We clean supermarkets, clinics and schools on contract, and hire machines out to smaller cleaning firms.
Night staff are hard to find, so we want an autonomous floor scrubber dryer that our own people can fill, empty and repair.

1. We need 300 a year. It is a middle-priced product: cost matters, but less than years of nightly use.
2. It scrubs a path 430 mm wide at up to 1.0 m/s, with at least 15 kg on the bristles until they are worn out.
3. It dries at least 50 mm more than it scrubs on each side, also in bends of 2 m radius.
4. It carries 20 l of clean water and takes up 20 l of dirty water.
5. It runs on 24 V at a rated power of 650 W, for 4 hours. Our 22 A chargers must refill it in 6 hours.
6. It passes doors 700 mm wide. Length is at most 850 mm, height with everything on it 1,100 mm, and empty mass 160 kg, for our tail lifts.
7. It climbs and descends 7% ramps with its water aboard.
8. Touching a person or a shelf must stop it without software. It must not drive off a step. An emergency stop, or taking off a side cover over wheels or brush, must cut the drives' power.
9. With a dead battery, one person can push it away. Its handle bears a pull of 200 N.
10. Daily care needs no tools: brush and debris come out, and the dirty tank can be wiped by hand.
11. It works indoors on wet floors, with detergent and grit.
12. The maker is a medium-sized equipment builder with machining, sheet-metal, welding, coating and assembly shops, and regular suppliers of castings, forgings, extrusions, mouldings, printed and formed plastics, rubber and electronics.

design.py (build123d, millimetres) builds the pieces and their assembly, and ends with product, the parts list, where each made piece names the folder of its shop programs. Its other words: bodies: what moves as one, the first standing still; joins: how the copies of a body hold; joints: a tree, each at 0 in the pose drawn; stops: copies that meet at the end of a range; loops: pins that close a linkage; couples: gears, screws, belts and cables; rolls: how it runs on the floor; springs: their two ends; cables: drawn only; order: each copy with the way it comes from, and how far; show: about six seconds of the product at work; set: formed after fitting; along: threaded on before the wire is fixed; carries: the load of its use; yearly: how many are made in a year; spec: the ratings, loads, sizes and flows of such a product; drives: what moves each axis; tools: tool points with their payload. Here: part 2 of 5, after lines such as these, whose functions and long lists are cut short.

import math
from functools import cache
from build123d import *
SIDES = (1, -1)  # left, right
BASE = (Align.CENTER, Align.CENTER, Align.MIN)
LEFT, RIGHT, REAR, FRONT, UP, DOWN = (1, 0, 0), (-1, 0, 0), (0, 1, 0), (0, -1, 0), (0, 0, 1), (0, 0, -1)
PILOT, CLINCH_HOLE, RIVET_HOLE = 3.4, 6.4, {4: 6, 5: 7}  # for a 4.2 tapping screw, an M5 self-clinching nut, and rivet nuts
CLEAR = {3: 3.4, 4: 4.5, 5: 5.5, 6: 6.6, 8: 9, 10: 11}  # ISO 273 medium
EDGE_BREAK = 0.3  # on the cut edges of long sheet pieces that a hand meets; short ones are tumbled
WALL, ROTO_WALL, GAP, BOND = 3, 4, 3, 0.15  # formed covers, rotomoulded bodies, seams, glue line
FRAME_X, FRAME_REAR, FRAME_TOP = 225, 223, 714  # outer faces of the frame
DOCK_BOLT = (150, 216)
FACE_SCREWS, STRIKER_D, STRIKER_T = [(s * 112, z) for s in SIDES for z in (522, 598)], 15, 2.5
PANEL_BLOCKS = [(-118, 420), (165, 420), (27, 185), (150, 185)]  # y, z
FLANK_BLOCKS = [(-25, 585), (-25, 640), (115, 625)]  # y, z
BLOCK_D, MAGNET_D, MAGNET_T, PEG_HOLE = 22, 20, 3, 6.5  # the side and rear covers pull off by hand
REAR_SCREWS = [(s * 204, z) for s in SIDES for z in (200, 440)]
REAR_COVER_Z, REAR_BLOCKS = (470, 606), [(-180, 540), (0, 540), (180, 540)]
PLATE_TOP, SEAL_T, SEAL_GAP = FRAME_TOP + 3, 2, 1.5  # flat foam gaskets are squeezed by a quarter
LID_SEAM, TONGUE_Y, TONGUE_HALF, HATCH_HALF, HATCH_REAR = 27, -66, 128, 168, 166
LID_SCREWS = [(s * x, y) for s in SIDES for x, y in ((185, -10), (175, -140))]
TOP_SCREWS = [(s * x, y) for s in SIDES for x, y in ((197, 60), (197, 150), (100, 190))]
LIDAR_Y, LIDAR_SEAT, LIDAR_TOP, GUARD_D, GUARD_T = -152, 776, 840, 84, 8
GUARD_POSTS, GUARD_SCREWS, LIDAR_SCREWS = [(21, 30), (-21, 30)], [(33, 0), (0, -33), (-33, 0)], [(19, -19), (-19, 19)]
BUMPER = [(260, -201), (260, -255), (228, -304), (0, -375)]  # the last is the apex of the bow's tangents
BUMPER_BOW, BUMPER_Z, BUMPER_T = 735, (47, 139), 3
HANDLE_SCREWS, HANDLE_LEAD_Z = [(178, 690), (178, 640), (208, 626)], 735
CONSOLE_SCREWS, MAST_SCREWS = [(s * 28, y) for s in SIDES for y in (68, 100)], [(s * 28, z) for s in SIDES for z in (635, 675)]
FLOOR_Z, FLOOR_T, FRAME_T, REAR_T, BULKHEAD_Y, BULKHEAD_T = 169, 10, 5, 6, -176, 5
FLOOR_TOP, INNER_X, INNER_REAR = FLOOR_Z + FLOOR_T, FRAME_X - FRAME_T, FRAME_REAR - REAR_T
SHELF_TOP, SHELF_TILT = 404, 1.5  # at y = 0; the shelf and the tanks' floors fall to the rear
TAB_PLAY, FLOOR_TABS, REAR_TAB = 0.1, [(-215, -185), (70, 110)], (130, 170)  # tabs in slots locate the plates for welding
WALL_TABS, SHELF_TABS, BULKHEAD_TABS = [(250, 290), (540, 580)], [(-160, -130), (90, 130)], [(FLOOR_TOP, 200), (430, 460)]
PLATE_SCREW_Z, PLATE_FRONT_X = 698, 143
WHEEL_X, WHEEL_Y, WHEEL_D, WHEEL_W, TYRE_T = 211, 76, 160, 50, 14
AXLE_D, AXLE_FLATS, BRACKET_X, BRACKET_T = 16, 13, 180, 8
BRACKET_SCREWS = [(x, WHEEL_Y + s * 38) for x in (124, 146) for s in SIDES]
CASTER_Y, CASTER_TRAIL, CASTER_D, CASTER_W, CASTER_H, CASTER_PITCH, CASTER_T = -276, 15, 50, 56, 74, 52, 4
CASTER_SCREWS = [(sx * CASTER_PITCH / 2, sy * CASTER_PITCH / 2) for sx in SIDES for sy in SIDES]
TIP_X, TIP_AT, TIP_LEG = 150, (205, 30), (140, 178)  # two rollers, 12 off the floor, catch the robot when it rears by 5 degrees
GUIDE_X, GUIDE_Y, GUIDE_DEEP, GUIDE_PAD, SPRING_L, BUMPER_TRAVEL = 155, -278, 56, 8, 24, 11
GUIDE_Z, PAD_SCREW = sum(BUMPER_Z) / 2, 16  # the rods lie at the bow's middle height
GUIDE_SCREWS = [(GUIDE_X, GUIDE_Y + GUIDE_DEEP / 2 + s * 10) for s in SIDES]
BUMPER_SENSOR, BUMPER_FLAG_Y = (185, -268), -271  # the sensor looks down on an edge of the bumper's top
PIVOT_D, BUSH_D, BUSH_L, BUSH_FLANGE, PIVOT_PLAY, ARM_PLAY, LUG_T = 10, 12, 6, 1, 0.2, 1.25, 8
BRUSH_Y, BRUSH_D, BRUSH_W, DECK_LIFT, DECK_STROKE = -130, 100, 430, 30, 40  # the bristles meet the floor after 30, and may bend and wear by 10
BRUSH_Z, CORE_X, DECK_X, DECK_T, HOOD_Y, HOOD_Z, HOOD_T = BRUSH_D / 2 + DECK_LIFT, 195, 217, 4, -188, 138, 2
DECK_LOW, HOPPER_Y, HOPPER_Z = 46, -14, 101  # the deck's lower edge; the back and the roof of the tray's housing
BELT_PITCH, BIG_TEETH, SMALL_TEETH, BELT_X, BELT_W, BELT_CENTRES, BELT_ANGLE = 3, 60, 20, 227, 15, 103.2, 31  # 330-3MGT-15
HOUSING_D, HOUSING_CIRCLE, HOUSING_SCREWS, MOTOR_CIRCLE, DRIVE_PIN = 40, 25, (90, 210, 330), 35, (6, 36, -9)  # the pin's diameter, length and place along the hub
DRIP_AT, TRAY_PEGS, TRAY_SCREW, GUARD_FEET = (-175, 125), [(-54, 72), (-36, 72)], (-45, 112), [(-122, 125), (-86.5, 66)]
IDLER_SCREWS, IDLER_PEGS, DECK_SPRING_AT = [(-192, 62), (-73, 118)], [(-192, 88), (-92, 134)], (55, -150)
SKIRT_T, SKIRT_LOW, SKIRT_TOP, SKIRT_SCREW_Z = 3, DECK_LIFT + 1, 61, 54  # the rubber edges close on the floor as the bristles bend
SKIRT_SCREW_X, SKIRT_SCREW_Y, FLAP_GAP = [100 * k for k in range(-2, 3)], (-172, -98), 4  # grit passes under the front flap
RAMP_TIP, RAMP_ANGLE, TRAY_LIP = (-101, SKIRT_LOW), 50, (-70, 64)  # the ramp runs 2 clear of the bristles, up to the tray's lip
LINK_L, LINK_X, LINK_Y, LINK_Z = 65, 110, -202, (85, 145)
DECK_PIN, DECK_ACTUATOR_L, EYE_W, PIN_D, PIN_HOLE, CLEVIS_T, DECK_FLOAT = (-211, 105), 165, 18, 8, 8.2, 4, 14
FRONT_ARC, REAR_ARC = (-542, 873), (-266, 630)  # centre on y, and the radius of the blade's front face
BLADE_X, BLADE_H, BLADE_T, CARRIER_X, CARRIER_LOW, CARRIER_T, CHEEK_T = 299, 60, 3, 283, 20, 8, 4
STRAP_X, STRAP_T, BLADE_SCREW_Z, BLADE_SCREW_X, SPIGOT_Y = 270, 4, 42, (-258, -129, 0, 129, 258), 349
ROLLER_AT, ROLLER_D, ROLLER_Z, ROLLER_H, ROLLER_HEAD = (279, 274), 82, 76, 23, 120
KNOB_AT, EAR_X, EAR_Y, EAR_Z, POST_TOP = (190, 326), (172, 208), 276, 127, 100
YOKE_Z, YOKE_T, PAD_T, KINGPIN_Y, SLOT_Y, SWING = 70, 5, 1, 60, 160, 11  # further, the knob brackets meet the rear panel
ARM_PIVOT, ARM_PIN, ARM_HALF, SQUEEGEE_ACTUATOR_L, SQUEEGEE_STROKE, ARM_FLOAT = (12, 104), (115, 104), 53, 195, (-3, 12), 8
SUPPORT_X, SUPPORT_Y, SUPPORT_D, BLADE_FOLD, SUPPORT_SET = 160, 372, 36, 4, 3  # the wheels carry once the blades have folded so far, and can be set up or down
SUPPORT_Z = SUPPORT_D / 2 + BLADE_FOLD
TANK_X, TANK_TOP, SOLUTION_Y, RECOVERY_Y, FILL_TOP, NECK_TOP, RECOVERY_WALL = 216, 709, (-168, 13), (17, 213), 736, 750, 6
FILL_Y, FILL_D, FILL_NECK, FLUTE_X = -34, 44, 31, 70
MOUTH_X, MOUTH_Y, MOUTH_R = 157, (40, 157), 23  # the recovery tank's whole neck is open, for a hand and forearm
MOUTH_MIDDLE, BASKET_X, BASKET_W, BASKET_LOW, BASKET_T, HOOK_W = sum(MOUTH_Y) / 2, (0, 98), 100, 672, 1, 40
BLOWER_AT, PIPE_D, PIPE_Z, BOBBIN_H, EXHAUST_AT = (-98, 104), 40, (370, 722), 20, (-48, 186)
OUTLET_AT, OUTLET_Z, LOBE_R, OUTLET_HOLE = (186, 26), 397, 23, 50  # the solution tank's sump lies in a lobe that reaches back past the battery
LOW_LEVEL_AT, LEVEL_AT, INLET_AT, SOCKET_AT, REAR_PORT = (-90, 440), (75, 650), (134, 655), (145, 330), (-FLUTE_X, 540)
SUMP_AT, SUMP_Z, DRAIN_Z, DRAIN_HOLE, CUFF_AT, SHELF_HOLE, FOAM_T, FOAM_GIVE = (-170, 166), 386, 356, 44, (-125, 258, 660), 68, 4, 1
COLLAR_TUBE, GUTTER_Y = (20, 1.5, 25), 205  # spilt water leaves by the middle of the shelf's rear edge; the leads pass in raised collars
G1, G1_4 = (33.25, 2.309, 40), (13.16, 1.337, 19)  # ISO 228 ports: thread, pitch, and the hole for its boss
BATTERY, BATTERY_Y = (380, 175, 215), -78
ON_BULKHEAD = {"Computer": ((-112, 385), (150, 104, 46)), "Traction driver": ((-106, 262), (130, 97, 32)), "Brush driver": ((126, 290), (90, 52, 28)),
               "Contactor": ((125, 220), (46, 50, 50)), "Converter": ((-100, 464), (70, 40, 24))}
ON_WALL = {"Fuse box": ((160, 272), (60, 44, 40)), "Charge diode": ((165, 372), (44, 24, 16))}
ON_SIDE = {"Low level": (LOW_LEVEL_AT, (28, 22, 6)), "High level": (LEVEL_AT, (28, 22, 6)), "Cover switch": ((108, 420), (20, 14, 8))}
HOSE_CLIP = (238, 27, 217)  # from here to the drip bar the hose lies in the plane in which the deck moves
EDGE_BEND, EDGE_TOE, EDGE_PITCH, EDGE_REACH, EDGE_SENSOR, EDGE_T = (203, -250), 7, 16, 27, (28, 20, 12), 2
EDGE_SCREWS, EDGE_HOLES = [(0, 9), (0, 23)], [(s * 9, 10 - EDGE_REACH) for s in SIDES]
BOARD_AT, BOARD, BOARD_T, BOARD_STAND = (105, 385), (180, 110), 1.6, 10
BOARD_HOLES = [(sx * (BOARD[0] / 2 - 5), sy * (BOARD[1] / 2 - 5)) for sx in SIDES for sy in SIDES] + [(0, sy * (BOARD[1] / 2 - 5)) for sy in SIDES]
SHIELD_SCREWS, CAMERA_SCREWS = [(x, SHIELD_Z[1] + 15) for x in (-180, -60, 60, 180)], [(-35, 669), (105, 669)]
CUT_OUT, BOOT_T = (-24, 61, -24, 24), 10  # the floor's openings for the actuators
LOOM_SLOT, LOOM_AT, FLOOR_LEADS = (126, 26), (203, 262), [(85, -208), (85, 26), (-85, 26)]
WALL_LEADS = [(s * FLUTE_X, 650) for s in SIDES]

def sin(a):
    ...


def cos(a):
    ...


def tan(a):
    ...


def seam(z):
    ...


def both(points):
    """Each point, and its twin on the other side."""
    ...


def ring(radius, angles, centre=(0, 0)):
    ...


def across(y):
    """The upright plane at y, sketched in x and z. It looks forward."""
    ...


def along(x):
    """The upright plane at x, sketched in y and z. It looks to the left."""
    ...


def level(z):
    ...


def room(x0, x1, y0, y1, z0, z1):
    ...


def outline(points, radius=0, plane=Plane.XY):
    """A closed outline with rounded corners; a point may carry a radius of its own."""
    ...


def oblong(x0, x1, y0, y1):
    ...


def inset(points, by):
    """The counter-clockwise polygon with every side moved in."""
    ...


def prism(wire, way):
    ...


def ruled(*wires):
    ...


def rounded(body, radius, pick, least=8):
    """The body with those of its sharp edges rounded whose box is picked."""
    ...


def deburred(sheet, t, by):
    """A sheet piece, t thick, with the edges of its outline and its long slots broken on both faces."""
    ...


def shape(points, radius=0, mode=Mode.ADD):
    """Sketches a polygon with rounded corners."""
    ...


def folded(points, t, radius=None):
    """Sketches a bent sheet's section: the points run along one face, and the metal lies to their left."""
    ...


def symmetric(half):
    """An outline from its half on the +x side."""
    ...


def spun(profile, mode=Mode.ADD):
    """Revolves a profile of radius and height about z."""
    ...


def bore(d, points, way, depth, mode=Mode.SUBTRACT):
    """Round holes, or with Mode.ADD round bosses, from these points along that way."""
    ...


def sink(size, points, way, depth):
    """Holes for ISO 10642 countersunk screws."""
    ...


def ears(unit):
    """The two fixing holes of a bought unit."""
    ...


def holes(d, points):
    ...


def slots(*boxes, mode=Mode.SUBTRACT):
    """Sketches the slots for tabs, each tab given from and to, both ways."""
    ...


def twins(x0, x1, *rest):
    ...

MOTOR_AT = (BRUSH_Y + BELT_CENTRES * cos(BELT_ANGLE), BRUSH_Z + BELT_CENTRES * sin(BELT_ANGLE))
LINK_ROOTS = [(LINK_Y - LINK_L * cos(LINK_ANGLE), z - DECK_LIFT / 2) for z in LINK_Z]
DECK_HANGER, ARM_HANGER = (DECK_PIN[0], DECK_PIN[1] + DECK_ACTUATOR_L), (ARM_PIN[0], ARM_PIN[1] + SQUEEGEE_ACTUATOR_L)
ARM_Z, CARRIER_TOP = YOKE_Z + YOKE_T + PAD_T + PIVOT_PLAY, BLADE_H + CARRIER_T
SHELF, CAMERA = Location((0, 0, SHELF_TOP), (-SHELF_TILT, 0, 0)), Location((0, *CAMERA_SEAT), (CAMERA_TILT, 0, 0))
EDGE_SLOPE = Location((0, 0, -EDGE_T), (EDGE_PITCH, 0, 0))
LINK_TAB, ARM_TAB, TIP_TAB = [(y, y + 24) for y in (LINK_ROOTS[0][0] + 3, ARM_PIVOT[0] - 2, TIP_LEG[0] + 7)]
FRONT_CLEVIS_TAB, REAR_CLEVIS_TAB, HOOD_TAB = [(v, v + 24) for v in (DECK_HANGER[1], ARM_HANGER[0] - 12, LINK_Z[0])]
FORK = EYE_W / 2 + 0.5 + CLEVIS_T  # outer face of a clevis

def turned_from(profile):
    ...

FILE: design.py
def make_side_frame():
    with BuildPart() as p:
        with BuildSketch(along(INNER_X)):
            shape([(-226, FLOOR_Z), (FRAME_REAR, FLOOR_Z), (FRAME_REAR, FRAME_TOP), (seam(FRAME_TOP) + GAP / 2, FRAME_TOP), (seam(476) + GAP / 2, 476, 4), (-226, 476, 12)])
            shape([(BULKHEAD_Y - TAB_PLAY, FLOOR_TOP), (BATTERY_Y + 92, FLOOR_TOP, 3), (BATTERY_Y + 92, 397, 3), (BATTERY_Y - 91, 397, 3), (BATTERY_Y - 91, BULKHEAD_TABS[0][1] + TAB_PLAY),
                   (BULKHEAD_Y - TAB_PLAY, BULKHEAD_TABS[0][1] + TAB_PLAY)], mode=Mode.SUBTRACT)  # the battery slides out to the right
            shape(oblong(40, 190, 200, 385), 15, Mode.SUBTRACT)
            slots(*[(*span, FLOOR_Z, FLOOR_TOP) for span in FLOOR_TABS], *[(INNER_REAR, FRAME_REAR, *span) for span in WALL_TABS], (BULKHEAD_Y, BULKHEAD_Y + BULKHEAD_T, *BULKHEAD_TABS[1]))
            with Locations(Location((0, SHELF_TOP), -SHELF_TILT)):
                slots(*[(*span, -FRAME_T, 0) for span in SHELF_TABS])
            holes(PEG_HOLE, PANEL_BLOCKS + FLANK_BLOCKS)
            holes(4, [p for unit in ON_SIDE.values() for p in ears(unit)] + [HOSE_CLIP[1:]])
            with Locations(LOW_LEVEL_AT, LEVEL_AT):
                RectangleRounded(28, 24, 3, mode=Mode.SUBTRACT)  # for the level sensors, on the right
        extrude(amount=FRAME_T)
    return p.part


def make_rear_wall():
    with BuildPart() as p:
        with BuildSketch(across(FRAME_REAR)):
            for box in [(-INNER_X, INNER_X, FLOOR_Z, FRAME_TOP)] + [(-FRAME_X, FRAME_X, *span) for span in WALL_TABS]:
                shape(oblong(*box))
            slots(*twins(*REAR_TAB, FLOOR_Z, FLOOR_TOP))
            shape(oblong(-194, 105, 190, 385), 15, Mode.SUBTRACT)
            for x in (20, -160):
                shape(oblong(x, x + 140, REAR_COVER_Z[0] + 8, REAR_COVER_Z[1] - 8), 15, Mode.SUBTRACT)  # they keep the weight ahead of the axle
            shape(oblong(SOCKET_AT[0] - 19, SOCKET_AT[0] + 19, SOCKET_AT[1] - 10, SOCKET_AT[1] + 10), 2, Mode.SUBTRACT)
            holes(4, [(SOCKET_AT[0], SOCKET_AT[1] + s * 20) for s in SIDES] + [p for unit in ON_WALL.values() for p in ears(unit)])
            holes(6, REAR_SCREWS + MAST_SCREWS + both(HANDLE_SCREWS) + [CUFF_AT[::2]])
            holes(CLEAR[5], both([(FLUTE_X, PLATE_SCREW_Z)]))
            holes(PEG_HOLE, REAR_BLOCKS)
            holes(48, [INLET_AT])  # room for the moulded tank's 1%
            holes(16.5, WALL_LEADS)
        extrude(amount=REAR_T)
    return p.part


def make_bulkhead():
    with BuildPart() as p:
        with BuildSketch(across(BULKHEAD_Y + BULKHEAD_T)):
            shape(symmetric([(INNER_X, FLOOR_TOP), (INNER_X, 476), (205, 492, 5), (205, FRAME_TOP - 4, 5)]))
            for span in BULKHEAD_TABS:
                shape(oblong(-FRAME_X, FRAME_X, *span))
            slots(*twins(FORK - CLEVIS_T, FORK, *FRONT_CLEVIS_TAB))
            holes(4, [p for unit in ON_BULKHEAD.values() for p in ears(unit)] + FACE_SCREWS + SHIELD_SCREWS + CAMERA_SCREWS)
            holes(3, [(BOARD_AT[0] + x, BOARD_AT[1] + z) for x, z in BOARD_HOLES])
            holes(5, both([(PLATE_FRONT_X, PLATE_SCREW_Z)]))
            with Locations(LOOM_AT):
                SlotOverall(*LOOM_SLOT, rotation=90, mode=Mode.SUBTRACT)
        extrude(amount=BULKHEAD_T)
    return p.part


def make_shelf():
    front, rear = (BULKHEAD_Y + BULKHEAD_T + FRAME_T * sin(SHELF_TILT)) / cos(SHELF_TILT), INNER_REAR / cos(SHELF_TILT)
    with BuildPart() as p:
        with BuildSketch(level(-FRAME_T)):
            for box in [(-INNER_X, INNER_X, front, rear)] + [(-FRAME_X, FRAME_X, *span) for span in SHELF_TABS]:
                shape(oblong(*box))
            slots(*twins(FORK - CLEVIS_T, FORK, *REAR_CLEVIS_TAB))
            holes(SHELF_HOLE, [BLOWER_AT, SUMP_AT])
            holes(OUTLET_HOLE, [OUTLET_AT])
            holes(COLLAR_TUBE[0] - 2 * COLLAR_TUBE[1], [(x, GUTTER_Y) for x in (-FLUTE_X, 0, FLUTE_X)])
        extrude(amount=FRAME_T)
    return p.part


def make_shelf_collar():
    return tube(*COLLAR_TUBE)


def make_top_plate():
    front, rear, foot = BULKHEAD_Y - 3, INNER_REAR, PLATE_SCREW_Z - 10
    with BuildPart() as p:
        with BuildSketch(along(-155)):
            folded([(rear, foot), (rear, PLATE_TOP), (front, PLATE_TOP), (front, foot)], 3)
        extrude(amount=310)
        with BuildSketch(level(FRAME_TOP)):
            shape(symmetric([(150, rear - 10), (FRAME_X - 2, rear - 10, 8), (FRAME_X - 2, seam(FRAME_TOP) + 5, 3), (212, seam(FRAME_TOP) + 1, 3), (200, front + 12, 8), (150, front + 10)]))
        extrude(amount=3)
        with BuildSketch(level(FRAME_TOP)):
            shape(mouth(RECOVERY_WALL + 4))
            with Locations((0, FILL_Y)):
                Circle(FILL_NECK + 6)
            with Locations(*LID_SCREWS, *TOP_SCREWS):
                Circle(CLEAR[5] / 2)
        extrude(amount=3, mode=Mode.SUBTRACT)
        bore(CLEAR[5], both([(PLATE_FRONT_X, front, PLATE_SCREW_Z)]), REAR, 3)
        bore(CLINCH_HOLE, both([(FLUTE_X, rear, PLATE_SCREW_Z)]), FRONT, 3)
    return p.part


GASKET_INSIDE = [(15, HATCH_REAR + 2), (HATCH_HALF + 2, HATCH_REAR + 2), (HATCH_HALF + 2, LID_SEAM - 4), (TONGUE_HALF + 9, LID_SEAM - 4), (TONGUE_HALF - 4, TONGUE_Y - 5)]
GASKET_OUTSIDE = [(196, -163), (206, -118), (219, -105), (219, 190), (205, 205), (15, 205)]
LID_GASKET = [(*p, 3) for p in symmetric(GASKET_OUTSIDE + GASKET_INSIDE)]
LID_GASKET_HOLE, SHIELD_GASKET_HOLE = 8, 5
BOOT, BOOT_HOLE = [(*p, 12) for p in inset(oblong(*CUT_OUT), -8)], 24


def make_lid_gasket():
    """Between the top plate and both lids, it dams the well round the necks: overflow leaves by the side seams and its gap at the rear, never forward."""
    with BuildPart() as p:
        with BuildSketch(level(PLATE_TOP)):
            shape(LID_GASKET)
            holes(LID_GASKET_HOLE, LID_SCREWS + TOP_SCREWS)
        extrude(amount=SEAL_T)
    return p.part


def make_actuator_boot():
    """Closed-cell foam, bonded under the opening in the electronics bay's floor. It is stretched over the actuator's tube, and gives as that swings."""
    with BuildPart() as p:
        with BuildSketch(level(FLOOR_Z - BOOT_T)):
            shape(BOOT)
            holes(BOOT_HOLE, [(0, 0)])
        extrude(amount=BOOT_T)
    return p.part


def make_edge_bracket():
    """Under the floor, from the line of its bend; the sensor hangs under its sloping end."""
    half, tip = EDGE_SENSOR[0] / 2, tuple((EDGE_SLOPE * Pos(0, 3 - EDGE_REACH)).position)[1:]
    with BuildPart() as p:
        with BuildSketch(along(-half)):
            folded([tip, (0, -EDGE_T), (30, -EDGE_T)], EDGE_T)
        extrude(amount=2 * half)
        bore(CLEAR[4], [(x, y, 0) for x, y in EDGE_SCREWS], DOWN, EDGE_T)
        bore(CLEAR[3], [(EDGE_SLOPE * Pos(p)).position for p in EDGE_HOLES], Plane(EDGE_SLOPE).z_dir, EDGE_T)
    return p.part


def lug(points, t, d, centres, slot=0, tab=()):
    """A lug in y and z, from x = 0; its hole may run on downward as a slot, and a tab locates it for welding."""
    with BuildPart() as p:
        with BuildSketch(Plane.YZ):
            shape(points)
            if tab:
                shape(tab)
            if slot:
                with Locations(*[(y, z - slot / 2) for y, z in centres]):
                    SlotCenterToCenter(slot, d, rotation=90, mode=Mode.SUBTRACT)
            else:
                holes(d, centres)
        extrude(amount=t)
    return p.part


def floor_tab(span):
    return oblong(*span, FLOOR_Z, FLOOR_TOP - 1)


def make_link_hanger():
    y, z = LINK_ROOTS[0]
    return lug([(y - 12, FLOOR_Z), (y - 12, z - 12, 10), (y + 12, z - 12, 10), (y + 42, FLOOR_Z)], LUG_T, 6, LINK_ROOTS, tab=floor_tab(LINK_TAB))


def make_arm_hanger():
    y, z = ARM_PIVOT
    return lug([(y - 20, FLOOR_Z), (y - 12, z - 12, 10), (y + 12, z - 12, 10), (y + 40, FLOOR_Z)], LUG_T, 6, [ARM_PIVOT], tab=floor_tab(ARM_TAB))


def make_tip_leg():
    """Its foot reaches back under the squeegee's yoke."""
    (y, z), (front, rear) = TIP_AT, TIP_LEG
    return lug([(front, FLOOR_Z), (front, 55, 20), (rear - 8, z - 11, 20), (y + 11, z - 11, 10), (y + 11, z + 11, 10), (rear, 56, 10), (rear, FLOOR_Z)], LUG_T, 6, [TIP_AT], tab=floor_tab(TIP_TAB))


def make_front_clevis():
    y, z = DECK_HANGER
    return lug([(BULKHEAD_Y, z - 11), (BULKHEAD_Y, z + 40), (y - 12, z + 12, 10), (y - 12, z - 11, 10)], CLEVIS_T, PIN_HOLE, [DECK_HANGER],
               tab=oblong(BULKHEAD_Y, BULKHEAD_Y + BULKHEAD_T - 1, *FRONT_CLEVIS_TAB))


def make_rear_clevis():
    (y, z), on_shelf = ARM_HANGER, lambda v, w: tuple((SHELF * Pos(0, v, w)).position)[1:]
    return lug([on_shelf(y - 35, -FRAME_T), (y - 12, z - 11, 10), (y + 12, z - 11, 10), on_shelf(y + 35, -FRAME_T)], CLEVIS_T, PIN_HOLE, [ARM_HANGER],
               tab=[on_shelf(*p) for p in oblong(*REAR_CLEVIS_TAB, -FRAME_T - 2, -1)])


def make_shell_tab():
    return lug([(-11, 0), (11, 0), (11, DOCK_BOLT[1] + 11 - FLOOR_TOP, 9), (-11, DOCK_BOLT[1] + 11 - FLOOR_TOP, 9)], LUG_T, 5, [(0, DOCK_BOLT[1] - FLOOR_TOP)])


def tube(d, wall, length):
    with BuildPart() as p:
        with BuildSketch():
            Circle(d / 2)
            Circle(d / 2 - wall, mode=Mode.SUBTRACT)
        extrude(amount=length)
    return p.part


POST_TUBE = (40, 3, FLOOR_Z - CASTER_H - LUG_T)


def make_caster_post():
    return tube(*POST_TUBE)


def make_caster_foot():
    with BuildPart() as p:
        with BuildSketch():
            RectangleRounded(CASTER_PITCH + 24, CASTER_PITCH + 24, 10)
            holes(8, CASTER_SCREWS)
        extrude(amount=LUG_T)
    return p.part


def make_wheel_bracket():
    with BuildPart() as p:
        with BuildSketch(across(58)):
            folded([(BRACKET_X, WHEEL_D / 2 - 28), (BRACKET_X, FLOOR_Z), (108, FLOOR_Z)], BRACKET_T, 12)
        extrude(amount=116)
        with BuildSketch(along(100)):
            shape(symmetric([(58, FLOOR_Z), (58, 125), (24, WHEEL_D / 2 - 28, 14)]))
        extrude(amount=100, mode=Mode.INTERSECT)
        with BuildSketch(along(160)):
            with Locations((0, WHEEL_D / 2)):
                Circle(AXLE_D / 2 + 0.15)
                Rectangle(AXLE_FLATS + 0.3, 30, mode=Mode.INTERSECT)
        extrude(amount=30, mode=Mode.SUBTRACT)
        bore(CLEAR[8], [(x, y - WHEEL_Y, FLOOR_Z) for x, y in BRACKET_SCREWS], DOWN, BRACKET_T)
    return p.part


# ---------------------------------------------------------------- Bumper
def bow_line():
    return [(-x, y) for x, y in BUMPER[:-1]] + [(*BUMPER[-1], BUMPER_BOW)] + BUMPER[-2::-1]


def make_bumper_bow(edge=EDGE_BREAK):
    with BuildPart() as p:
        with BuildSketch(level(BUMPER_Z[0])):
            folded(bow_line(), BUMPER_T)
        extrude(amount=BUMPER_Z[1] - BUMPER_Z[0])
    return deburred(p.part, BUMPER_T, edge)


def make_bumper_top():
    line = bow_line()
    edge = inset([p[:2] for p in line], BUMPER_T)
    with BuildPart() as p:
        with BuildSketch(level(BUMPER_Z[1] - BUMPER_T)):
            shape([(*e, r) for e, r in zip(edge, (0, BUMPER_T, BUMPER_T, BUMPER_BOW, BUMPER_T, BUMPER_T, 0))])
            shape(symmetric([(250, -190), (250, -224, 4), (202, BUMPER_FLAG_Y, 4), (176, BUMPER_FLAG_Y, 3), (176, -300, 4), (30, -300, 2), (30, -320, 3)]), mode=Mode.SUBTRACT)
        extrude(amount=BUMPER_T)
    return p.part


def make_bumper_lug():
    """Welded under the top, and by its outer edge to the bow."""
    (x, y), apex = BUMPER[-2], BUMPER[-1][1]
    centre = apex + (BUMPER_BOW + BUMPER_T) * math.hypot(x, y - apex) / x
    top, reach = BUMPER_Z[1] - BUMPER_T - GUIDE_Z, math.sqrt(BUMPER_BOW ** 2 - (centre - GUIDE_Y + SPRING_L + LUG_T) ** 2) - GUIDE_X - 0.1
    return lug([(-15, -14, 5), (reach, -14), (reach, top), (-22, top)], LUG_T, 8, [(0, 0)])


GUIDE_SLOT, GUIDE_BORE, GUIDE_W, GUIDE_LOW = (14.4, 10.4), 16, 30, 24  # the slot is wider than high, so that the bow can cock under a blow on one corner


def make_bumper_guide():
    half = GUIDE_DEEP / 2 - GUIDE_PAD
    with BuildPart() as p:
        with BuildSketch(level(-GUIDE_LOW)):
            Rectangle(GUIDE_W, 2 * half)
        extrude(amount=GUIDE_LOW + FLOOR_Z - GUIDE_Z)
        bore(GUIDE_BORE, [(0, -half, 0)], REAR, 2 * half)
        for s in SIDES:
            bore(4, [(0, s * half, k * PAD_SCREW) for k in SIDES], (0, -s, 0), 13)
        bore(8, [(0, y - GUIDE_Y - GUIDE_DEEP / 2, FLOOR_Z - GUIDE_Z) for x, y in GUIDE_SCREWS], DOWN, 27)
    return p.part


def make_guide_pad():
    """The rod slides in one on each face of its guide. A push at the bow's edge would lock it at a friction of 0.6; acetal on stainless has 0.2."""
    with BuildPart() as p:
        with BuildSketch():
            RectangleRounded(GUIDE_W, 2 * GUIDE_LOW + 4, 3)
            SlotOverall(*GUIDE_SLOT, mode=Mode.SUBTRACT)
            holes(CLEAR[4], [(0, s * PAD_SCREW) for s in SIDES])
        extrude(amount=GUIDE_PAD)
    return p.part


STOP_TUBE, BUMPER_SPRING = (16, 2.5, SPRING_L - BUMPER_TRAVEL), {"wire": 1.5, "outer": 20, "active_coils": 4, "free_length": 34, "fitted_length": SPRING_L}


def make_bumper_stop():
    return tube(*STOP_TUBE)


def make_bumper_spring():
    return tube(BUMPER_SPRING["outer"], BUMPER_SPRING["wire"], SPRING_L)


# ---------------------------------------------------------------- Brush deck
FLAP_SCREWS, SKIRT_SCREWS = [(x, SKIRT_SCREW_Z) for x in SKIRT_SCREW_X], [(y, SKIRT_SCREW_Z) for y in SKIRT_SCREW_Y]


def ramp_line(z, clear=0):
    """The point at this height on the ramp's face, or so far ahead of it."""
    return (RAMP_TIP[0] + (z - RAMP_TIP[1]) / tan(RAMP_ANGLE) - clear / sin(RAMP_ANGLE), z)


def make_deck_hood(edge=EDGE_BREAK):
    """It shuts the roller in, and runs on as the housing in which the debris tray slides."""
    with BuildPart() as p:
        with BuildSketch(along(-DECK_X)):
            folded([(HOPPER_Y - 36, DECK_LOW), (HOPPER_Y, DECK_LOW), (HOPPER_Y, HOPPER_Z), (-77, HOPPER_Z), (-103, HOOD_Z), (HOOD_Y, HOOD_Z), (HOOD_Y, DECK_LOW)], HOOD_T, 3)
        extrude(amount=2 * DECK_X)
        with BuildSketch(across(HOOD_Y + HOOD_T)):
            slots(*twins(LINK_X - LUG_T, LINK_X, *HOOD_TAB), *twins(FORK - CLEVIS_T, FORK, *HOOD_TAB), mode=Mode.ADD)
            with Locations(*FLAP_SCREWS):
                Circle(CLEAR[4] / 2)
        extrude(amount=HOOD_T, mode=Mode.SUBTRACT)
    return deburred(p.part, HOOD_T, edge)


def cheek_outline():
    shape([(HOOD_Y - 14, DECK_LOW), (HOPPER_Y + 5, DECK_LOW), (HOPPER_Y + 5, 167), (-82, 167), (-104, HOOD_Z + 6), (HOOD_Y - 14, HOOD_Z + 6)], 3)


def make_deck_cheek():
    """The drive side, on the left."""
    centre = (BRUSH_Y, BRUSH_Z)
    with BuildPart() as p:
        with BuildSketch(Plane.YZ):
            cheek_outline()
            holes(DRIP_D + 0.2, [DRIP_AT])
            holes(HOUSING_D + 0.3, [centre])
            with Locations(MOTOR_AT):
                SlotCenterToCenter(3, 26, rotation=BELT_ANGLE, mode=Mode.SUBTRACT)
            with Locations(*ring(MOTOR_CIRCLE, (45, 135, 225, 315), MOTOR_AT)):
                SlotCenterToCenter(3, CLEAR[5], rotation=BELT_ANGLE, mode=Mode.SUBTRACT)  # to tension the belt
            holes(4, ring(HOUSING_CIRCLE, HOUSING_SCREWS, centre) + GUARD_FEET + SKIRT_SCREWS)
            holes(5, TRAY_PEGS)
        extrude(amount=DECK_T)
    return p.part

def make_idler_cheek():
    """The roller and the debris tray slide out through it, to the right."""
    with BuildPart() as p:
        with BuildSketch(Plane.YZ):
            cheek_outline()
            holes(BRUSH_D + 4, [(BRUSH_Y, BRUSH_Z)])
            shape(oblong(BRUSH_Y - BRUSH_D / 2 - 2, BRUSH_Y, 30, BRUSH_Z), mode=Mode.SUBTRACT)
            shape(oblong(BRUSH_Y - 1, HOPPER_Y - HOOD_T, 30, HOPPER_Z - HOOD_T), mode=Mode.SUBTRACT)
            holes(4, IDLER_SCREWS + [TRAY_SCREW])
            holes(5, IDLER_PEGS)
        extrude(amount=DECK_T)
    return p.part


def make_idler_plate():
    """Hangs on two pegs, under two thumb screws. Its sloped front corner passes the side panel's flange."""
    with BuildPart() as p:
        with BuildSketch(Plane.YZ):
            shape([(HOOD_Y - 14, DECK_LOW), ramp_line(DECK_LOW, 1.5), ramp_line(DECK_LOW + 8, 1.5), (ramp_line(DECK_LOW + 8, 1.5)[0], 102), (-62, 106), (-62, HOOD_Z + 5), (-158, HOOD_Z + 5), (-165, 113), (HOOD_Y, 113), (HOOD_Y - 14, 92)], 3)
            holes(HOUSING_D + 0.3, [(BRUSH_Y, BRUSH_Z)])
            holes(4, ring(HOUSING_CIRCLE, HOUSING_SCREWS, (BRUSH_Y, BRUSH_Z)) + SKIRT_SCREWS)
            holes(CLEAR[4], IDLER_SCREWS)
            holes(5.2, IDLER_PEGS)
        extrude(amount=DECK_T)
    return p.part


# On floors that grip harder than 0.3, the lift takes up some of it until the motor is back at its rated current.
DECK_SPRING, SEAT_TUBE = {"wire": 2.5, "outer": 40.5, "active_coils": 5, "free_length": 110, "fitted_length": FLOOR_Z - HOOD_Z}, (35, 2, 13)


def make_deck_spring():
    return tube(DECK_SPRING["outer"], DECK_SPRING["wire"], DECK_SPRING["fitted_length"])


def make_spring_seat():
    return tube(*SEAT_TUBE)


def make_deck_lug():
    return lug([(LINK_Y - 12, LINK_Z[0] - 12, 10), (HOOD_Y, LINK_Z[0] - 12), (HOOD_Y, HOOD_Z), (HOOD_Y + 35, HOOD_Z), (LINK_Y + 8, LINK_Z[1] + 12, 10), (LINK_Y - 12, LINK_Z[1] + 12, 10)],
               LUG_T, 6, [(LINK_Y, z) for z in LINK_Z], tab=oblong(HOOD_Y, HOOD_Y + HOOD_T, *HOOD_TAB))


def make_deck_clevis():
    y, z = DECK_PIN
    return lug([(y - 12, z - DECK_FLOAT - 12, 10), (HOOD_Y, z - 42), (HOOD_Y, z + 27), (y - 12, z + 12, 10)], CLEVIS_T, PIN_HOLE + 0.1, [DECK_PIN], DECK_FLOAT,
               oblong(HOOD_Y, HOOD_Y + HOOD_T, *HOOD_TAB))


DRIP_D, DRIP_WALL, DRIP_BEND, DRIP_TAIL, JET_D, JET_X = 8, 1, 16, 22, 1.5, [49 * k for k in range(-4, 5)]
DRIP_KNEE = DECK_X + DECK_T + 1


def make_drip_bar():
    """Along z, its jets toward x. The idler cheek is welded over one end; the other is bent up as the hose's tail."""
    bend = Edge.make_three_point_arc(*[(0, DRIP_BEND * (1 - cos(a)), DRIP_KNEE + DRIP_BEND * sin(a)) for a in (0, 45, 90)])
    path = Wire([Edge.make_line((0, 0, -DECK_X), bend @ 0), bend, Edge.make_line(bend @ 1, bend @ 1 + Vector(0, DRIP_TAIL))])
    with BuildPart() as p:
        with BuildSketch(level(-DECK_X)):
            Circle(DRIP_D / 2)
            Circle(DRIP_D / 2 - DRIP_WALL, mode=Mode.SUBTRACT)
        sweep(path=path)
        bore(JET_D, [(0, 0, z) for z in JET_X], LEFT, DRIP_D)
    return p.part


def make_link():
    with BuildPart() as p:
        with BuildSketch():
            with Locations((LINK_L / 2, 0)):
                SlotCenterToCenter(LINK_L, 24)
            holes(BUSH_D, [(0, 0), (LINK_L, 0)])
        extrude(amount=BUSH_L)
    return p.part


SLEEVE_L = BUSH_L + BUSH_FLANGE + PIVOT_PLAY
ARM_SLEEVE_L = BUSH_L + BUSH_FLANGE + 2 * ARM_PLAY  # the bent arm floats sideways on its two sleeves
SLEEVE, ARM_SLEEVE = [[(3.2, 0), (PIVOT_D / 2 - 0.33, 0), (PIVOT_D / 2 - 0.03, 0.3), (PIVOT_D / 2 - 0.03, z), (9, z), (9, z + 1.7), (8.7, z + 2), (3.2, z + 2)] for z in (SLEEVE_L, ARM_SLEEVE_L)]


def make_pivot_sleeve():
    return turned_from(SLEEVE)


def make_arm_sleeve():
    return turned_from(ARM_SLEEVE)


HUB_FLAT, SPIGOT_L, BEARING, BEARING_Z = (39, 5), 36, (15, 35, 15.9), 8.1  # the flat: from this height; from the axis
HUB = [(0, -SPIGOT_L), (7, -SPIGOT_L), (11.97, 10 - SPIGOT_L), (11.97, 0), (15.5, 0), (16, 0.5), (16, 4.5), (15.5, 5), (9.5, 5), (9.5, BEARING_Z), (7.505, BEARING_Z), (7.505, BEARING_Z + BEARING[2]),
       (7.3, 24.8), (7.3, 31), (5.99, 31), (5.99, 48), (5.5, 48.5), (0, 48.5)]


def make_brush_hub():
    """Its cone finds the roller's core; a double-row 3202 bearing carries it overhung. The left one has the pulley, and the cross pin that drives the core."""
    with BuildPart() as p:
        spun(HUB)
        bore(DRIVE_PIN[0], [(-15, 0, DRIVE_PIN[2])], LEFT, 30)
        add(room(HUB_FLAT[1], 10, -10, 10, HUB_FLAT[0], 60), mode=Mode.SUBTRACT)
    return p.part


HOUSING = [(14.5, 4), (14.5, -2), (17.492, -2), (17.492, -18), (18, -18.5), (HOUSING_D / 2 - 0.5, -18.5), (HOUSING_D / 2, -18), (HOUSING_D / 2, 0), (31, 0), (31, 3.5), (30.5, 4)]


def make_bearing_housing():
    with BuildPart() as p:
        spun(HOUSING)
        sink(4, [(x, y, 4) for x, y in ring(HOUSING_CIRCLE, HOUSING_SCREWS)], DOWN, 4)
    return p.part


def belt_loop(big, small):
    """The outline round both pulleys, in y and z."""
    turn = math.degrees(math.acos((big - small) / BELT_CENTRES))
    a = ring(big, (BELT_ANGLE + turn, BELT_ANGLE + 180, BELT_ANGLE - turn), (BRUSH_Y, BRUSH_Z))
    b = ring(small, (BELT_ANGLE - turn, BELT_ANGLE, BELT_ANGLE + turn), MOTOR_AT)
    return Face(Wire([Edge.make_three_point_arc(*a), Edge.make_line(a[2], b[0]), Edge.make_three_point_arc(*b), Edge.make_line(b[2], a[0])]))


def make_belt_guard():
    """Its rim lies on the cheek all round, so that no slurry reaches the belt."""
    face, top, big, small, wall = DECK_X + DECK_T, 246.5, 31.5, 15.5, 2
    with BuildPart() as p:
        with BuildSketch(along(face)):
            add(belt_loop(big + wall, small + wall))
        extrude(amount=top - face)
        bore(14, [(face, y, z) for y, z in GUARD_FEET], LEFT, 8, Mode.ADD)
        with BuildSketch(along(face)):
            add(belt_loop(big, small))
        extrude(amount=top - wall - face, mode=Mode.SUBTRACT)
        bore(CLEAR[4], [(face, y, z) for y, z in GUARD_FEET], LEFT, 8)
    return p.part


def make_debris_tray(edge=EDGE_BREAK):
    """A drawer on the hood's ledge, which leads it on to two pegs at the left; a thumb screw holds it at the right. Water drains by its corners."""
    outside, inside, low, back, t = -DECK_X - DECK_T - 2, DECK_X - 1, DECK_LOW + HOOD_T, HOPPER_Y - HOOD_T - 1, 2
    heel, top, foot = TRAY_LIP[0], HOPPER_Z - HOOD_T - 2, (-64, back - 6)
    y, z = TRAY_SCREW
    wall = [(foot[0], low + 2 * t), (foot[1], low + 2 * t), (foot[1], low + 7), (back, low + 7), (back, top), (-76, top, 3), (-76, low + 7), (foot[0], low + 7)]
    with BuildPart() as p:
        with BuildSketch(along(outside + 2 * t + 0.5)):
            folded([TRAY_LIP, (heel, low), (back, low), (back, top)], t)
        extrude(amount=inside - outside - 4 * t - 1)
        with BuildSketch(across(foot[1])):
            folded([(outside, low + 6), (outside, low), (inside, low), (inside, low + 6)], t)
        extrude(amount=foot[1] - foot[0])
        for x in (outside, inside - t):
            with BuildSketch(along(x)):
                shape(wall)
                if x < 0:
                    shape([(y - 10, top), (y + 10, top), (y + 10, z + 10, 6), (y - 10, z + 10, 6)])
            extrude(amount=t)
        bore(7, [(inside, y, z) for y, z in TRAY_PEGS], RIGHT, t)
        bore(CLEAR[4], [(outside, *TRAY_SCREW)], LEFT, t)
    return deburred(p.part, t, edge)


RAMP_X, RAMP_TOP = (4.5 - DECK_X - DECK_T - 2, DECK_X - 5.5), TRAY_LIP[1] + 2.5
RAMP = [RAMP_TIP, (RAMP_TIP[0] + 2, RAMP_TIP[1]), (TRAY_LIP[0] - 4, TRAY_LIP[1] - 5), (TRAY_LIP[0] - 3, TRAY_LIP[1] - 11), (TRAY_LIP[0], TRAY_LIP[1] - 11), TRAY_LIP, (TRAY_LIP[0] + 2, TRAY_LIP[1]),
        (TRAY_LIP[0] + 2, TRAY_LIP[1] - 11), (TRAY_LIP[0] + 4.5, TRAY_LIP[1] - 11), (TRAY_LIP[0] + 4.5, RAMP_TOP), ramp_line(RAMP_TOP)]


def make_tray_ramp():
    """An extruded lip, bonded over the tray's front edge. The bristles sweep grit up it, and it comes out with the tray."""
    with BuildPart() as p:
        with BuildSketch(along(RAMP_X[0])):
            shape(RAMP)
        extrude(amount=RAMP_X[1] - RAMP_X[0])
    return p.part


def make_side_skirt():
    """On the drive cheek and on the idler plate; it passes under the bearing housing and the belt guard."""
    with BuildPart() as p:
        with BuildSketch(Plane.YZ):
            shape([(HOOD_Y - 6, SKIRT_LOW), ramp_line(SKIRT_LOW, 0.5), ramp_line(SKIRT_SCREW_Z - 7, 0.5), (SKIRT_SCREW_Y[1] + 8, SKIRT_TOP - 4), (SKIRT_SCREW_Y[1] + 4, SKIRT_TOP), (-182, SKIRT_TOP), (-188, SKIRT_SCREW_Z), (HOOD_Y - 6, SKIRT_SCREW_Z)])
            add(belt_loop(34.5, 18.5), mode=Mode.SUBTRACT)
            holes(CLEAR[4], SKIRT_SCREWS)
        extrude(amount=SKIRT_T)
    return p.part


def make_front_flap():
    """Slit into fingers, which let larger grit in."""
    with BuildPart() as p:
        with BuildSketch(across(HOOD_Y)):
            shape(oblong(0.5 - DECK_X, DECK_X - 0.5, SKIRT_LOW + FLAP_GAP, SKIRT_TOP))
            with Locations((0, SKIRT_LOW + FLAP_GAP)):
                with GridLocations(40, 0, 10, 1):
                    SlotOverall(20, 3, rotation=90, mode=Mode.SUBTRACT)
            holes(CLEAR[4], FLAP_SCREWS)
        extrude(amount=SKIRT_T)
    return p.part


def make_flap_strap(edge=EDGE_BREAK):
    with BuildPart() as p:
        with BuildSketch(across(HOOD_Y - SKIRT_T)):
            shape(oblong(4 - DECK_X, DECK_X - 4, 2 * SKIRT_SCREW_Z - SKIRT_TOP, SKIRT_TOP), 2)
            holes(4, FLAP_SCREWS)
        extrude(amount=STRAP_T)
    return deburred(p.part, STRAP_T, edge)


# ---------------------------------------------------------------- Squeegee
def make_lift_arm():
    y, z = ARM_PIVOT
    with BuildPart() as p:
        with BuildSketch(across(SLOT_Y + 20)):
            folded([(-ARM_HALF, z + 14), (-ARM_HALF, ARM_Z), (ARM_HALF, ARM_Z), (ARM_HALF, z + 14)], 4)
        extrude(amount=SLOT_Y + 34 - y)
        with BuildSketch(along(-ARM_HALF)):
            shape([(y - 14, 60), (SLOT_Y + 20, 60), (SLOT_Y + 20, z + 14, 10), (y - 14, z + 14, 10)])
        extrude(amount=2 * ARM_HALF, mode=Mode.INTERSECT)
        bore(BUSH_D, [(-ARM_HALF, y, z)], LEFT, 2 * ARM_HALF)
        bore(6.2, [(0, KINGPIN_Y, ARM_Z), (0, SLOT_Y, ARM_Z)], UP, 4)
    return p.part


def make_arm_clevis():
    y, z = ARM_PIN
    return lug([(y - 24, ARM_Z + 4), (y + 24, ARM_Z + 4), (y + 10, z + 12, 8), (y - 10, z + 12, 8)], CLEVIS_T, PIN_HOLE + 0.1, [ARM_PIN], ARM_FLOAT)


def make_slide_pad():
    with BuildPart() as p:
        with BuildSketch(level(YOKE_Z + YOKE_T)):
            shape(symmetric([(16, KINGPIN_Y - 18), (45, SLOT_Y + 20)]), 10)
            holes(BUSH_D + 0.4, [(0, KINGPIN_Y), (0, SLOT_Y)])
        extrude(amount=PAD_T)
    return p.part


def make_yoke(edge=EDGE_BREAK):
    heel = EAR_Y - 9
    with BuildPart() as p:
        with BuildSketch(level(YOKE_Z)):
            shape(symmetric([(22, KINGPIN_Y - 22, 15), (78, 185, 40), (EAR_X[1], 254, 4), (EAR_X[1], heel)]))
            with Locations((0, KINGPIN_Y)):
                SlotArc(Edge.make_three_point_arc(*ring(SLOT_Y - KINGPIN_Y, (90 - SWING, 90, 90 + SWING))), BUSH_D + 0.3, mode=Mode.SUBTRACT)
                Circle(BUSH_D / 2, mode=Mode.SUBTRACT)
        extrude(amount=YOKE_T)
        for x in (EAR_X[0], -EAR_X[1]):
            with BuildSketch(along(x)):
                folded([(heel, YOKE_Z), (EAR_Y + YOKE_T, YOKE_Z), (EAR_Y + YOKE_T, EAR_Z - YOKE_T), (KNOB_AT[1] + 18, EAR_Z - YOKE_T)], YOKE_T)
            extrude(amount=EAR_X[1] - EAR_X[0])
        with BuildSketch(level(EAR_Z)):
            with Locations(*both([(KNOB_AT[0], KNOB_AT[1] + 15)])):
                SlotCenterToCenter(30, CLEAR[8], rotation=90)  # the bar slides off to the rear
        extrude(amount=-YOKE_T, mode=Mode.SUBTRACT)
    return deburred(p.part, YOKE_T, edge)


def radial(arc, r, z, xs=BLADE_SCREW_X):
    """Points on a circle round a blade's centre, each with its outward direction."""
    turns = [math.degrees(math.asin(x / arc[1])) for x in xs]
    return [((r * sin(a), arc[0] + r * cos(a), z), (sin(a), cos(a), 0)) for a in turns]


def arc_strip(arc, start, t, half, low, high, hole):
    """A curved strip beside a blade: from start, measured from the blade's front face, t thick."""
    r = arc[1] + start
    turn = math.degrees(math.asin(half / (r + t)))
    inner, outer = [ring(radius, (90 - turn, 90, 90 + turn), (0, arc[0])) for radius in (r, r + t)]
    with BuildPart() as p:
        with BuildSketch(level(low)):
            with BuildLine():
                ThreePointArc(*inner), Line(inner[2], outer[2]), ThreePointArc(*outer), Line(inner[0], outer[0])
            make_face()
        extrude(amount=high - low, dir=UP)
        for point, way in radial(arc, r - 1, BLADE_SCREW_Z):
            bore(hole, [point], way, t + 2)
    return p.part


def make_front_cheek(edge=EDGE_BREAK):
    return deburred(arc_strip(FRONT_ARC, -CHEEK_T, CHEEK_T, CARRIER_X, CARRIER_LOW, BLADE_H, CLEAR[4]), CHEEK_T, edge)


def make_rear_cheek(edge=EDGE_BREAK):
    return deburred(arc_strip(REAR_ARC, BLADE_T, CHEEK_T, CARRIER_X, CARRIER_LOW, BLADE_H, CLEAR[4]), CHEEK_T, edge)


def blade(arc, half):
    """Its holes are open at the top, so that it pulls out once the strap is slackened."""
    strip = arc_strip(arc, 0, BLADE_T, half, 0, BLADE_H, CLEAR[4])
    with BuildPart() as p:
        add(strip)
        for point, way in radial(arc, arc[1] - 1, BLADE_SCREW_Z):
            with BuildSketch(Plane(point, x_dir=UP, z_dir=way)):
                shape(oblong(0, BLADE_H, -CLEAR[4] / 2, CLEAR[4] / 2))
            extrude(amount=BLADE_T + 2, mode=Mode.SUBTRACT)
    return p.part


def make_front_blade():
    strip = blade(FRONT_ARC, BLADE_X - 1)
    with BuildPart() as p:
        add(strip)
        for point, way in radial(FRONT_ARC, FRONT_ARC[1] - 1, 0, (-120, -60, 0, 60, 120)):
            bore(12, [point], way, BLADE_T + 2)  # water passes under the front blade
    return p.part


def make_rear_blade():
    return blade(REAR_ARC, BLADE_X + 1)


def make_front_strap():
    return arc_strip(FRONT_ARC, BLADE_T, STRAP_T, STRAP_X, CARRIER_LOW + 6, BLADE_H - 4, 4)


def make_rear_strap():
    return arc_strip(REAR_ARC, -STRAP_T, STRAP_T, STRAP_X, CARRIER_LOW + 6, BLADE_H - 4, 4)


def make_carrier_plate(edge=EDGE_BREAK):
    with BuildPart() as p:
        with BuildSketch(level(BLADE_H)) as plan:
            with Locations((0, REAR_ARC[0])):
                Circle(REAR_ARC[1] + BLADE_T + CHEEK_T + 4)
            with Locations((0, FRONT_ARC[0])):
                Circle(FRONT_ARC[1] - CHEEK_T, mode=Mode.SUBTRACT)
            shape(oblong(-CARRIER_X - 6, CARRIER_X + 6, 250, 400), mode=Mode.INTERSECT)
            with Locations(*both([ROLLER_AT, KNOB_AT])):
                Circle(15)
            fillet(plan.vertices(), 1)
            holes(8, both([ROLLER_AT, KNOB_AT]))
            holes(SPIGOT_TUBE[0] - 2 * SPIGOT_TUBE[1], [(0, SPIGOT_Y)])
        extrude(amount=CARRIER_T)
    return deburred(p.part, CARRIER_T, edge)


SPIGOT_TUBE = (32, 1.5, 40)  # for a 32 mm hose


def make_spigot():
    return tube(*SPIGOT_TUBE)


def make_support_lug():
    wall = REAR_ARC[0] + math.sqrt((REAR_ARC[1] + BLADE_T + CHEEK_T) ** 2 - SUPPORT_X ** 2)
    return lug([(wall, BLADE_H - 2), (wall, CARRIER_LOW), (SUPPORT_Y - 8, SUPPORT_Z - 12, 6), (SUPPORT_Y + 11, SUPPORT_Z - 12, 9), (SUPPORT_Y + 11, SUPPORT_Z + 13, 9)], 4, 6.4,
               [(SUPPORT_Y, SUPPORT_Z + SUPPORT_SET)], 2 * SUPPORT_SET)


SUPPORT = [(PIVOT_D / 2 + 0.05, 0), (SUPPORT_D / 2 - 1, 0), (SUPPORT_D / 2, 1), (SUPPORT_D / 2, 11), (SUPPORT_D / 2 - 1, 12), (10, 12), (10, SLEEVE_L - 0.3), (PIVOT_D / 2 + 0.05, SLEEVE_L - 0.3)]
ROLLER_WEB = ROLLER_H - 8
ROLLER = [(7, 0), (ROLLER_D / 2 - 1.5, 0), (ROLLER_D / 2, 1.5), (ROLLER_D / 2, ROLLER_H - 1.5), (ROLLER_D / 2 - 1.5, ROLLER_H), (25, ROLLER_H), (23.5, ROLLER_WEB), (7, ROLLER_WEB)]
AXLE_TOP = ROLLER_Z + ROLLER_WEB + 0.3 - CARRIER_TOP
ROLLER_AXLE = [(4.2, 0), (10.5, 0), (11, 0.5), (11, ROLLER_Z - CARRIER_TOP), (6.9, ROLLER_Z - CARRIER_TOP), (6.9, AXLE_TOP - 0.5), (6.4, AXLE_TOP), (4.2, AXLE_TOP)]
CAP_TOP = ROLLER_HEAD - 1.6 - CARRIER_TOP - AXLE_TOP
ROLLER_CAP = [(4.2, 0), (10.5, 0), (11, 0.5), (11, 11), (10, 12), (6.5, 12), (6.5, CAP_TOP - 0.3), (6.2, CAP_TOP), (4.2, CAP_TOP)]
KNOB_POST = [(4.2, 0), (13.5, 0), (14, 0.5), (14, POST_TOP - CARRIER_TOP - 1), (13, POST_TOP - CARRIER_TOP), (4.2, POST_TOP - CARRIER_TOP)]


def make_support_wheel():
    return turned_from(SUPPORT)


def make_guide_roller():
    return turned_from(ROLLER)


def make_roller_axle():
    return turned_from(ROLLER_AXLE)


def make_roller_cap():
    return turned_from(ROLLER_CAP)


def make_knob_post():
    return turned_from(KNOB_POST)


# ---------------------------------------------------------------- Tanks
TANK_PARTING, TANK_EDGE, NECK_SCRAP = 555, 10, 10


def tank_body(span, neck, top, flutes, seat, wall):
    """A drafted barrel that stands on the sloping shelf, with stiffening flutes down its front and back, and a neck."""
    lean = lambda z: abs(z - TANK_PARTING) * tan(0.6) + wall
    section = lambda z: outline(inset(oblong(-TANK_X, TANK_X, *span), lean(z)), 28 - lean(z), level(z))
    body = ruled(section(SUMP_Z), section(TANK_PARTING), section(TANK_TOP - wall)).split(Plane(SHELF).offset(seat + wall), Keep.TOP)
    body = body.fillet(TANK_EDGE - wall, [e for e in body.edges() if abs(e.center().Z - TANK_PARTING) > 120])
    collar = ruled(*[outline(inset(neck, wall + by), FILL_NECK - 2 - wall - by, level(z)) for z, by in ((TANK_TOP - 10, -0.5), (top - wall, 0.5))])
    body = body.cut(*[Solid.make_cylinder(22 + wall, 400, Plane((x, y, SUMP_Z))) for x, y in flutes]).fuse(collar.fillet(8 - wall, collar.edges().group_by(Axis.Z)[-1]))
    (left, front), (right, rear) = inset(neck, -1)[::2]
    return rounded(body, 2 + wall, lambda box: abs(box.min.Z - TANK_TOP + wall) + box.size.Z < 0.01 and front < box.min.Y and box.max.Y < rear and left < box.min.X and box.max.X < right, 80)


def lobe(by, *heights):
    """The upright bulge at the solution tank's left rear corner, with its draft, and grown."""
    (x, y), r = OUTLET_AT, lambda z: LOBE_R + by - abs(z - TANK_PARTING) * tan(0.6)
    return ruled(*[outline(oblong(x - r(z), x + r(z), y - 70, y + r(z)), r(z) - 0.5, level(z)) for z in heights])


@cache
def solution_body(wall=0):
    """It stands on the pad, and drains by a sump at its lowest edge."""
    flutes, seat = [(s * 75, y) for s in SIDES for y in (SOLUTION_Y[0] - 10, SOLUTION_Y[1] + 10)], FOAM_T - FOAM_GIVE
    body = tank_body(SOLUTION_Y, oblong(-FILL_NECK, FILL_NECK, FILL_Y - FILL_NECK, FILL_Y + FILL_NECK), FILL_TOP, flutes, seat, wall)
    bulge = lobe(-wall, SUMP_Z, TANK_PARTING, TANK_TOP - 2 - wall).split(Plane(SHELF).offset(seat + wall), Keep.TOP)
    bulge = bulge.fillet(6 - wall, bulge.edges().group_by(Axis.Z)[-1])
    body = body.fuse(bulge, Solid.make_cone(LOBE_R - 6 - wall, LOBE_R - 5 - wall, 20, Plane((*OUTLET_AT, OUTLET_Z + wall))))
    nook = lambda z, lean: outline([(1, -wall - 1), (wall + 1, -wall - 1), (wall + 1, -1)], plane=Plane((OUTLET_AT[0] - LOBE_R + lean, SOLUTION_Y[1] - lean, z)))
    rim = Solid.make_cone(LOBE_R - 10, LOBE_R - 6, 4, Plane((*OUTLET_AT, OUTLET_Z + 10.5)))
    return body.fuse(rim, ruled(*[nook(z, abs(z - TANK_PARTING) * tan(0.6)) for z in (418, TANK_PARTING, 698)])) if wall else body  # inside, the wall stays even round the roots of sump and lobe


def mouth(by=0):
    return [(*p, MOUTH_R + by) for p in inset(oblong(-MOUTH_X, MOUTH_X, *MOUTH_Y), -by)]


@cache
def recovery_body(wall=0):
    """Its thicker wall, its flutes and the cover's pilots bear the blower's 12 kPa; it drains by a sump at its lowest edge. The neck's dome is cut off."""
    flutes = [(x, RECOVERY_Y[0] - 9) for x in (-120, -40, 40, 110)] + [(x, RECOVERY_Y[1] + 2) for x in (-FLUTE_X, 0, FLUTE_X)]
    sump = Solid.make_cone(28 - wall, 31 - wall, 30, Plane((*SUMP_AT, SUMP_Z + wall)))
    x, y, r = OUTLET_AT[0] - LOBE_R - 3 - wall, OUTLET_AT[1] + LOBE_R + 3 + wall, LOBE_R + 3 + wall
    body = tank_body(RECOVERY_Y, [p[:2] for p in mouth(RECOVERY_WALL)], NECK_TOP + NECK_SCRAP, flutes, FOAM_T - FOAM_GIVE, wall)
    body = body.cut(prism(outline(oblong(x, 300, -100, y), r, level(SUMP_Z)), (0, 0, 400))).fuse(sump).solid()
    return body.fillet(2 + wall, [e for e in body.edges() if e.bounding_box().min.Z > SUMP_Z + 10 and all(math.dist(tuple(e @ t)[:2], SUMP_AT) < 32 for t in (0, 0.5))])


def make_solution_tank():
    skin, hollow = solution_body(), solution_body(ROTO_WALL)
    with BuildPart() as p:
        add(skin)
        add(hollow, mode=Mode.SUBTRACT)
        bore(FILL_D, [(0, FILL_Y, FILL_TOP)], DOWN, 6)
        bore(G1_4[2], [(*OUTLET_AT, OUTLET_Z)], UP, ROTO_WALL + 1)
    return p.part


def hook_notch():
    middle = sum(BASKET_X) / 2
    return oblong(middle - HOOK_W / 2 - 0.5, middle + HOOK_W / 2 + 0.5, MOUTH_Y[0] - 15, MOUTH_Y[1] + 15)


def make_recovery_tank():
    skin, hollow = recovery_body(), recovery_body(RECOVERY_WALL)
    with BuildPart() as p:
        add(skin)
        add(hollow, mode=Mode.SUBTRACT)
        with BuildSketch(level(NECK_TOP)):
            shape(mouth(20))
        extrude(amount=NECK_SCRAP + 1, mode=Mode.SUBTRACT)
        with BuildSketch(level(NECK_TOP)):
            shape(hook_notch())
        extrude(amount=-BASKET_T, mode=Mode.SUBTRACT)  # the basket's hooks lie flush in the rim
        bore(PIPE_D, [(*BLOWER_AT, SUMP_Z)], UP, 30)
        bore(G1[2], [(*SUMP_AT, SUMP_Z)], UP, RECOVERY_WALL + 1)
        bore(G1[2], [(INLET_AT[0], RECOVERY_Y[1], INLET_AT[1])], FRONT, RECOVERY_WALL + 4)
    return p.part


TANK_PAD = [(-212, -164), (212, -164), (212, -12), (217, -6), (217, 58), (212, 64), (212, 189), (-132, 189), (-140, 209), (-212, 209)]
NECK_SEAL = symmetric([(FILL_NECK + 20, FILL_Y - FILL_NECK - 20), (FILL_NECK + 20, MOUTH_Y[0] - 26), (MOUTH_X + 26, MOUTH_Y[0] - 26), (MOUTH_X + 26, MOUTH_Y[1] + 24)])
PAD_CORNER, PAD_HOLE, SEAL_HOLE, SEAL_MOUTH = 6, 2 * LOBE_R - 8, 2 * FILL_NECK - FOAM_GIVE, mouth(RECOVERY_WALL - FOAM_GIVE)


def make_tank_pad():
    """Bonded on the shelf under both tanks, it keeps spilt water from the three holes."""
    with BuildPart() as p:
        with BuildSketch():
            shape(TANK_PAD, PAD_CORNER)
            holes(SHELF_HOLE, [BLOWER_AT, SUMP_AT])
            holes(PAD_HOLE, [OUTLET_AT])
        extrude(amount=FOAM_T)
    return p.part


def make_neck_seal():
    """Bonded under the top plate, it hugs both necks, so that what is spilt runs off outside the frame."""
    with BuildPart() as p:
        with BuildSketch(level(FRAME_TOP - FOAM_T)):
            shape(NECK_SEAL, PAD_CORNER)
            holes(SEAL_HOLE, [(0, FILL_Y)])
            shape(SEAL_MOUTH, mode=Mode.SUBTRACT)
        extrude(amount=FOAM_T)
    return p.part


GASKET, GASKET_T, COVER_T, PILOT_T = (-1, 7), 6, 6, 10  # drawn at rest: the suction draws the cover down with 470 N, and the firm foam gives 35%


def make_tank_gasket():
    with BuildPart() as p:
        with BuildSketch(level(NECK_TOP)):
            shape(mouth(GASKET[1]))
            shape(mouth(GASKET[0]), mode=Mode.SUBTRACT)
        extrude(amount=GASKET_T)
    return p.part


def make_tank_cover():
    with BuildPart() as p:
        with BuildSketch(level(NECK_TOP + GASKET_T)):
            shape(mouth(GASKET[1]))
        extrude(amount=COVER_T)
    return p.part


PILOT_EDGES, PILOT_END, PILOT_NOTCH = (-2.5, -20), 6, (HOOK_W + 8, 12.5)  # its edges and the notch's depth count from the mouth's wall


def make_cover_pilot():
    """One is bonded under each half of the tank cover. They centre it, and brace the mouth's long sides against the suction; the basket's hooks pass through the notches."""
    with BuildPart() as p:
        with BuildSketch(level(NECK_TOP + GASKET_T - PILOT_T)):
            shape(mouth(PILOT_EDGES[0]))
            shape(mouth(PILOT_EDGES[1]), mode=Mode.SUBTRACT)
            shape(oblong(PILOT_END, MOUTH_X, *MOUTH_Y), mode=Mode.INTERSECT)
            with Locations(*[(sum(BASKET_X) / 2, y) for y in MOUTH_Y]):
                RectangleRounded(PILOT_NOTCH[0], 2 * PILOT_NOTCH[1], 3, mode=Mode.SUBTRACT)
        extrude(amount=PILOT_T)
    return p.part


def make_debris_basket():
    """It hangs on the neck's rim and lifts out. The jet enters over its low end and strikes its blind high end; water and air leave by the slots, and debris stays."""
    (x0, x1), half, t, y = BASKET_X, BASKET_W / 2, BASKET_T, MOUTH_MIDDLE
    rim, top, reach, middle = NECK_TOP - t, NECK_TOP - 8, MOUTH_Y[1] - y + RECOVERY_WALL - 0.5, sum(BASKET_X) / 2
    with BuildPart() as p:
        with BuildSketch(along(x0 + 3)):
            folded([(y - reach, rim), (y - half, rim), (y - half, BASKET_LOW), (y + half, BASKET_LOW), (y + half, rim), (y + reach, rim)], t, 1.5)
        extrude(amount=x1 - x0 - 6)
        with BuildSketch(across(y + reach)):
            shape([(middle + x, z) for x, z in symmetric([(x1, BASKET_LOW), (x1, top), (HOOK_W / 2, top), (HOOK_W / 2, NECK_TOP)])])
        extrude(amount=2 * reach, mode=Mode.INTERSECT)
        with BuildSketch(across(y + half - 3)):
            folded([(x0, NECK_TOP + 2), (x0, BASKET_LOW), (x1, BASKET_LOW), (x1, PIPE_Z[1] - 20)], t, 1.5)
        extrude(amount=2 * half - 6)
        with BuildSketch(across(y + half)):
            with Locations((middle, BASKET_LOW + 38)):
                with GridLocations(7, 30, 12, 2):
                    SlotOverall(26, 3, rotation=90)
        extrude(amount=2 * half, mode=Mode.SUBTRACT)
        with BuildSketch(level(BASKET_LOW)):
            with Locations((middle, y)):
                with GridLocations(7, 34, 12, 2):
                    SlotOverall(30, 3, rotation=90)
        extrude(amount=t, mode=Mode.SUBTRACT)
    return p.part


STANDPIPE = (PIPE_D, 3, PIPE_Z[1] - PIPE_Z[0])  # welded into the tank's floor; it ends in the neck, above the highest water


def make_standpipe():
    return tube(*STANDPIPE)


# ---------------------------------------------------------------- Lidar guard, console and handle
def make_guard_base():
    with BuildPart() as p:
        Cylinder(GUARD_D / 2, GUARD_T, align=BASE)
        bore(14, [(0, 0, 0)], UP, GUARD_T)
        sink(4, [(x, y, GUARD_T) for x, y in GUARD_SCREWS], DOWN, GUARD_T)
        sink(3, [(x, y, 0) for x, y in GUARD_POSTS + LIDAR_SCREWS], UP, GUARD_T)
    return p.part
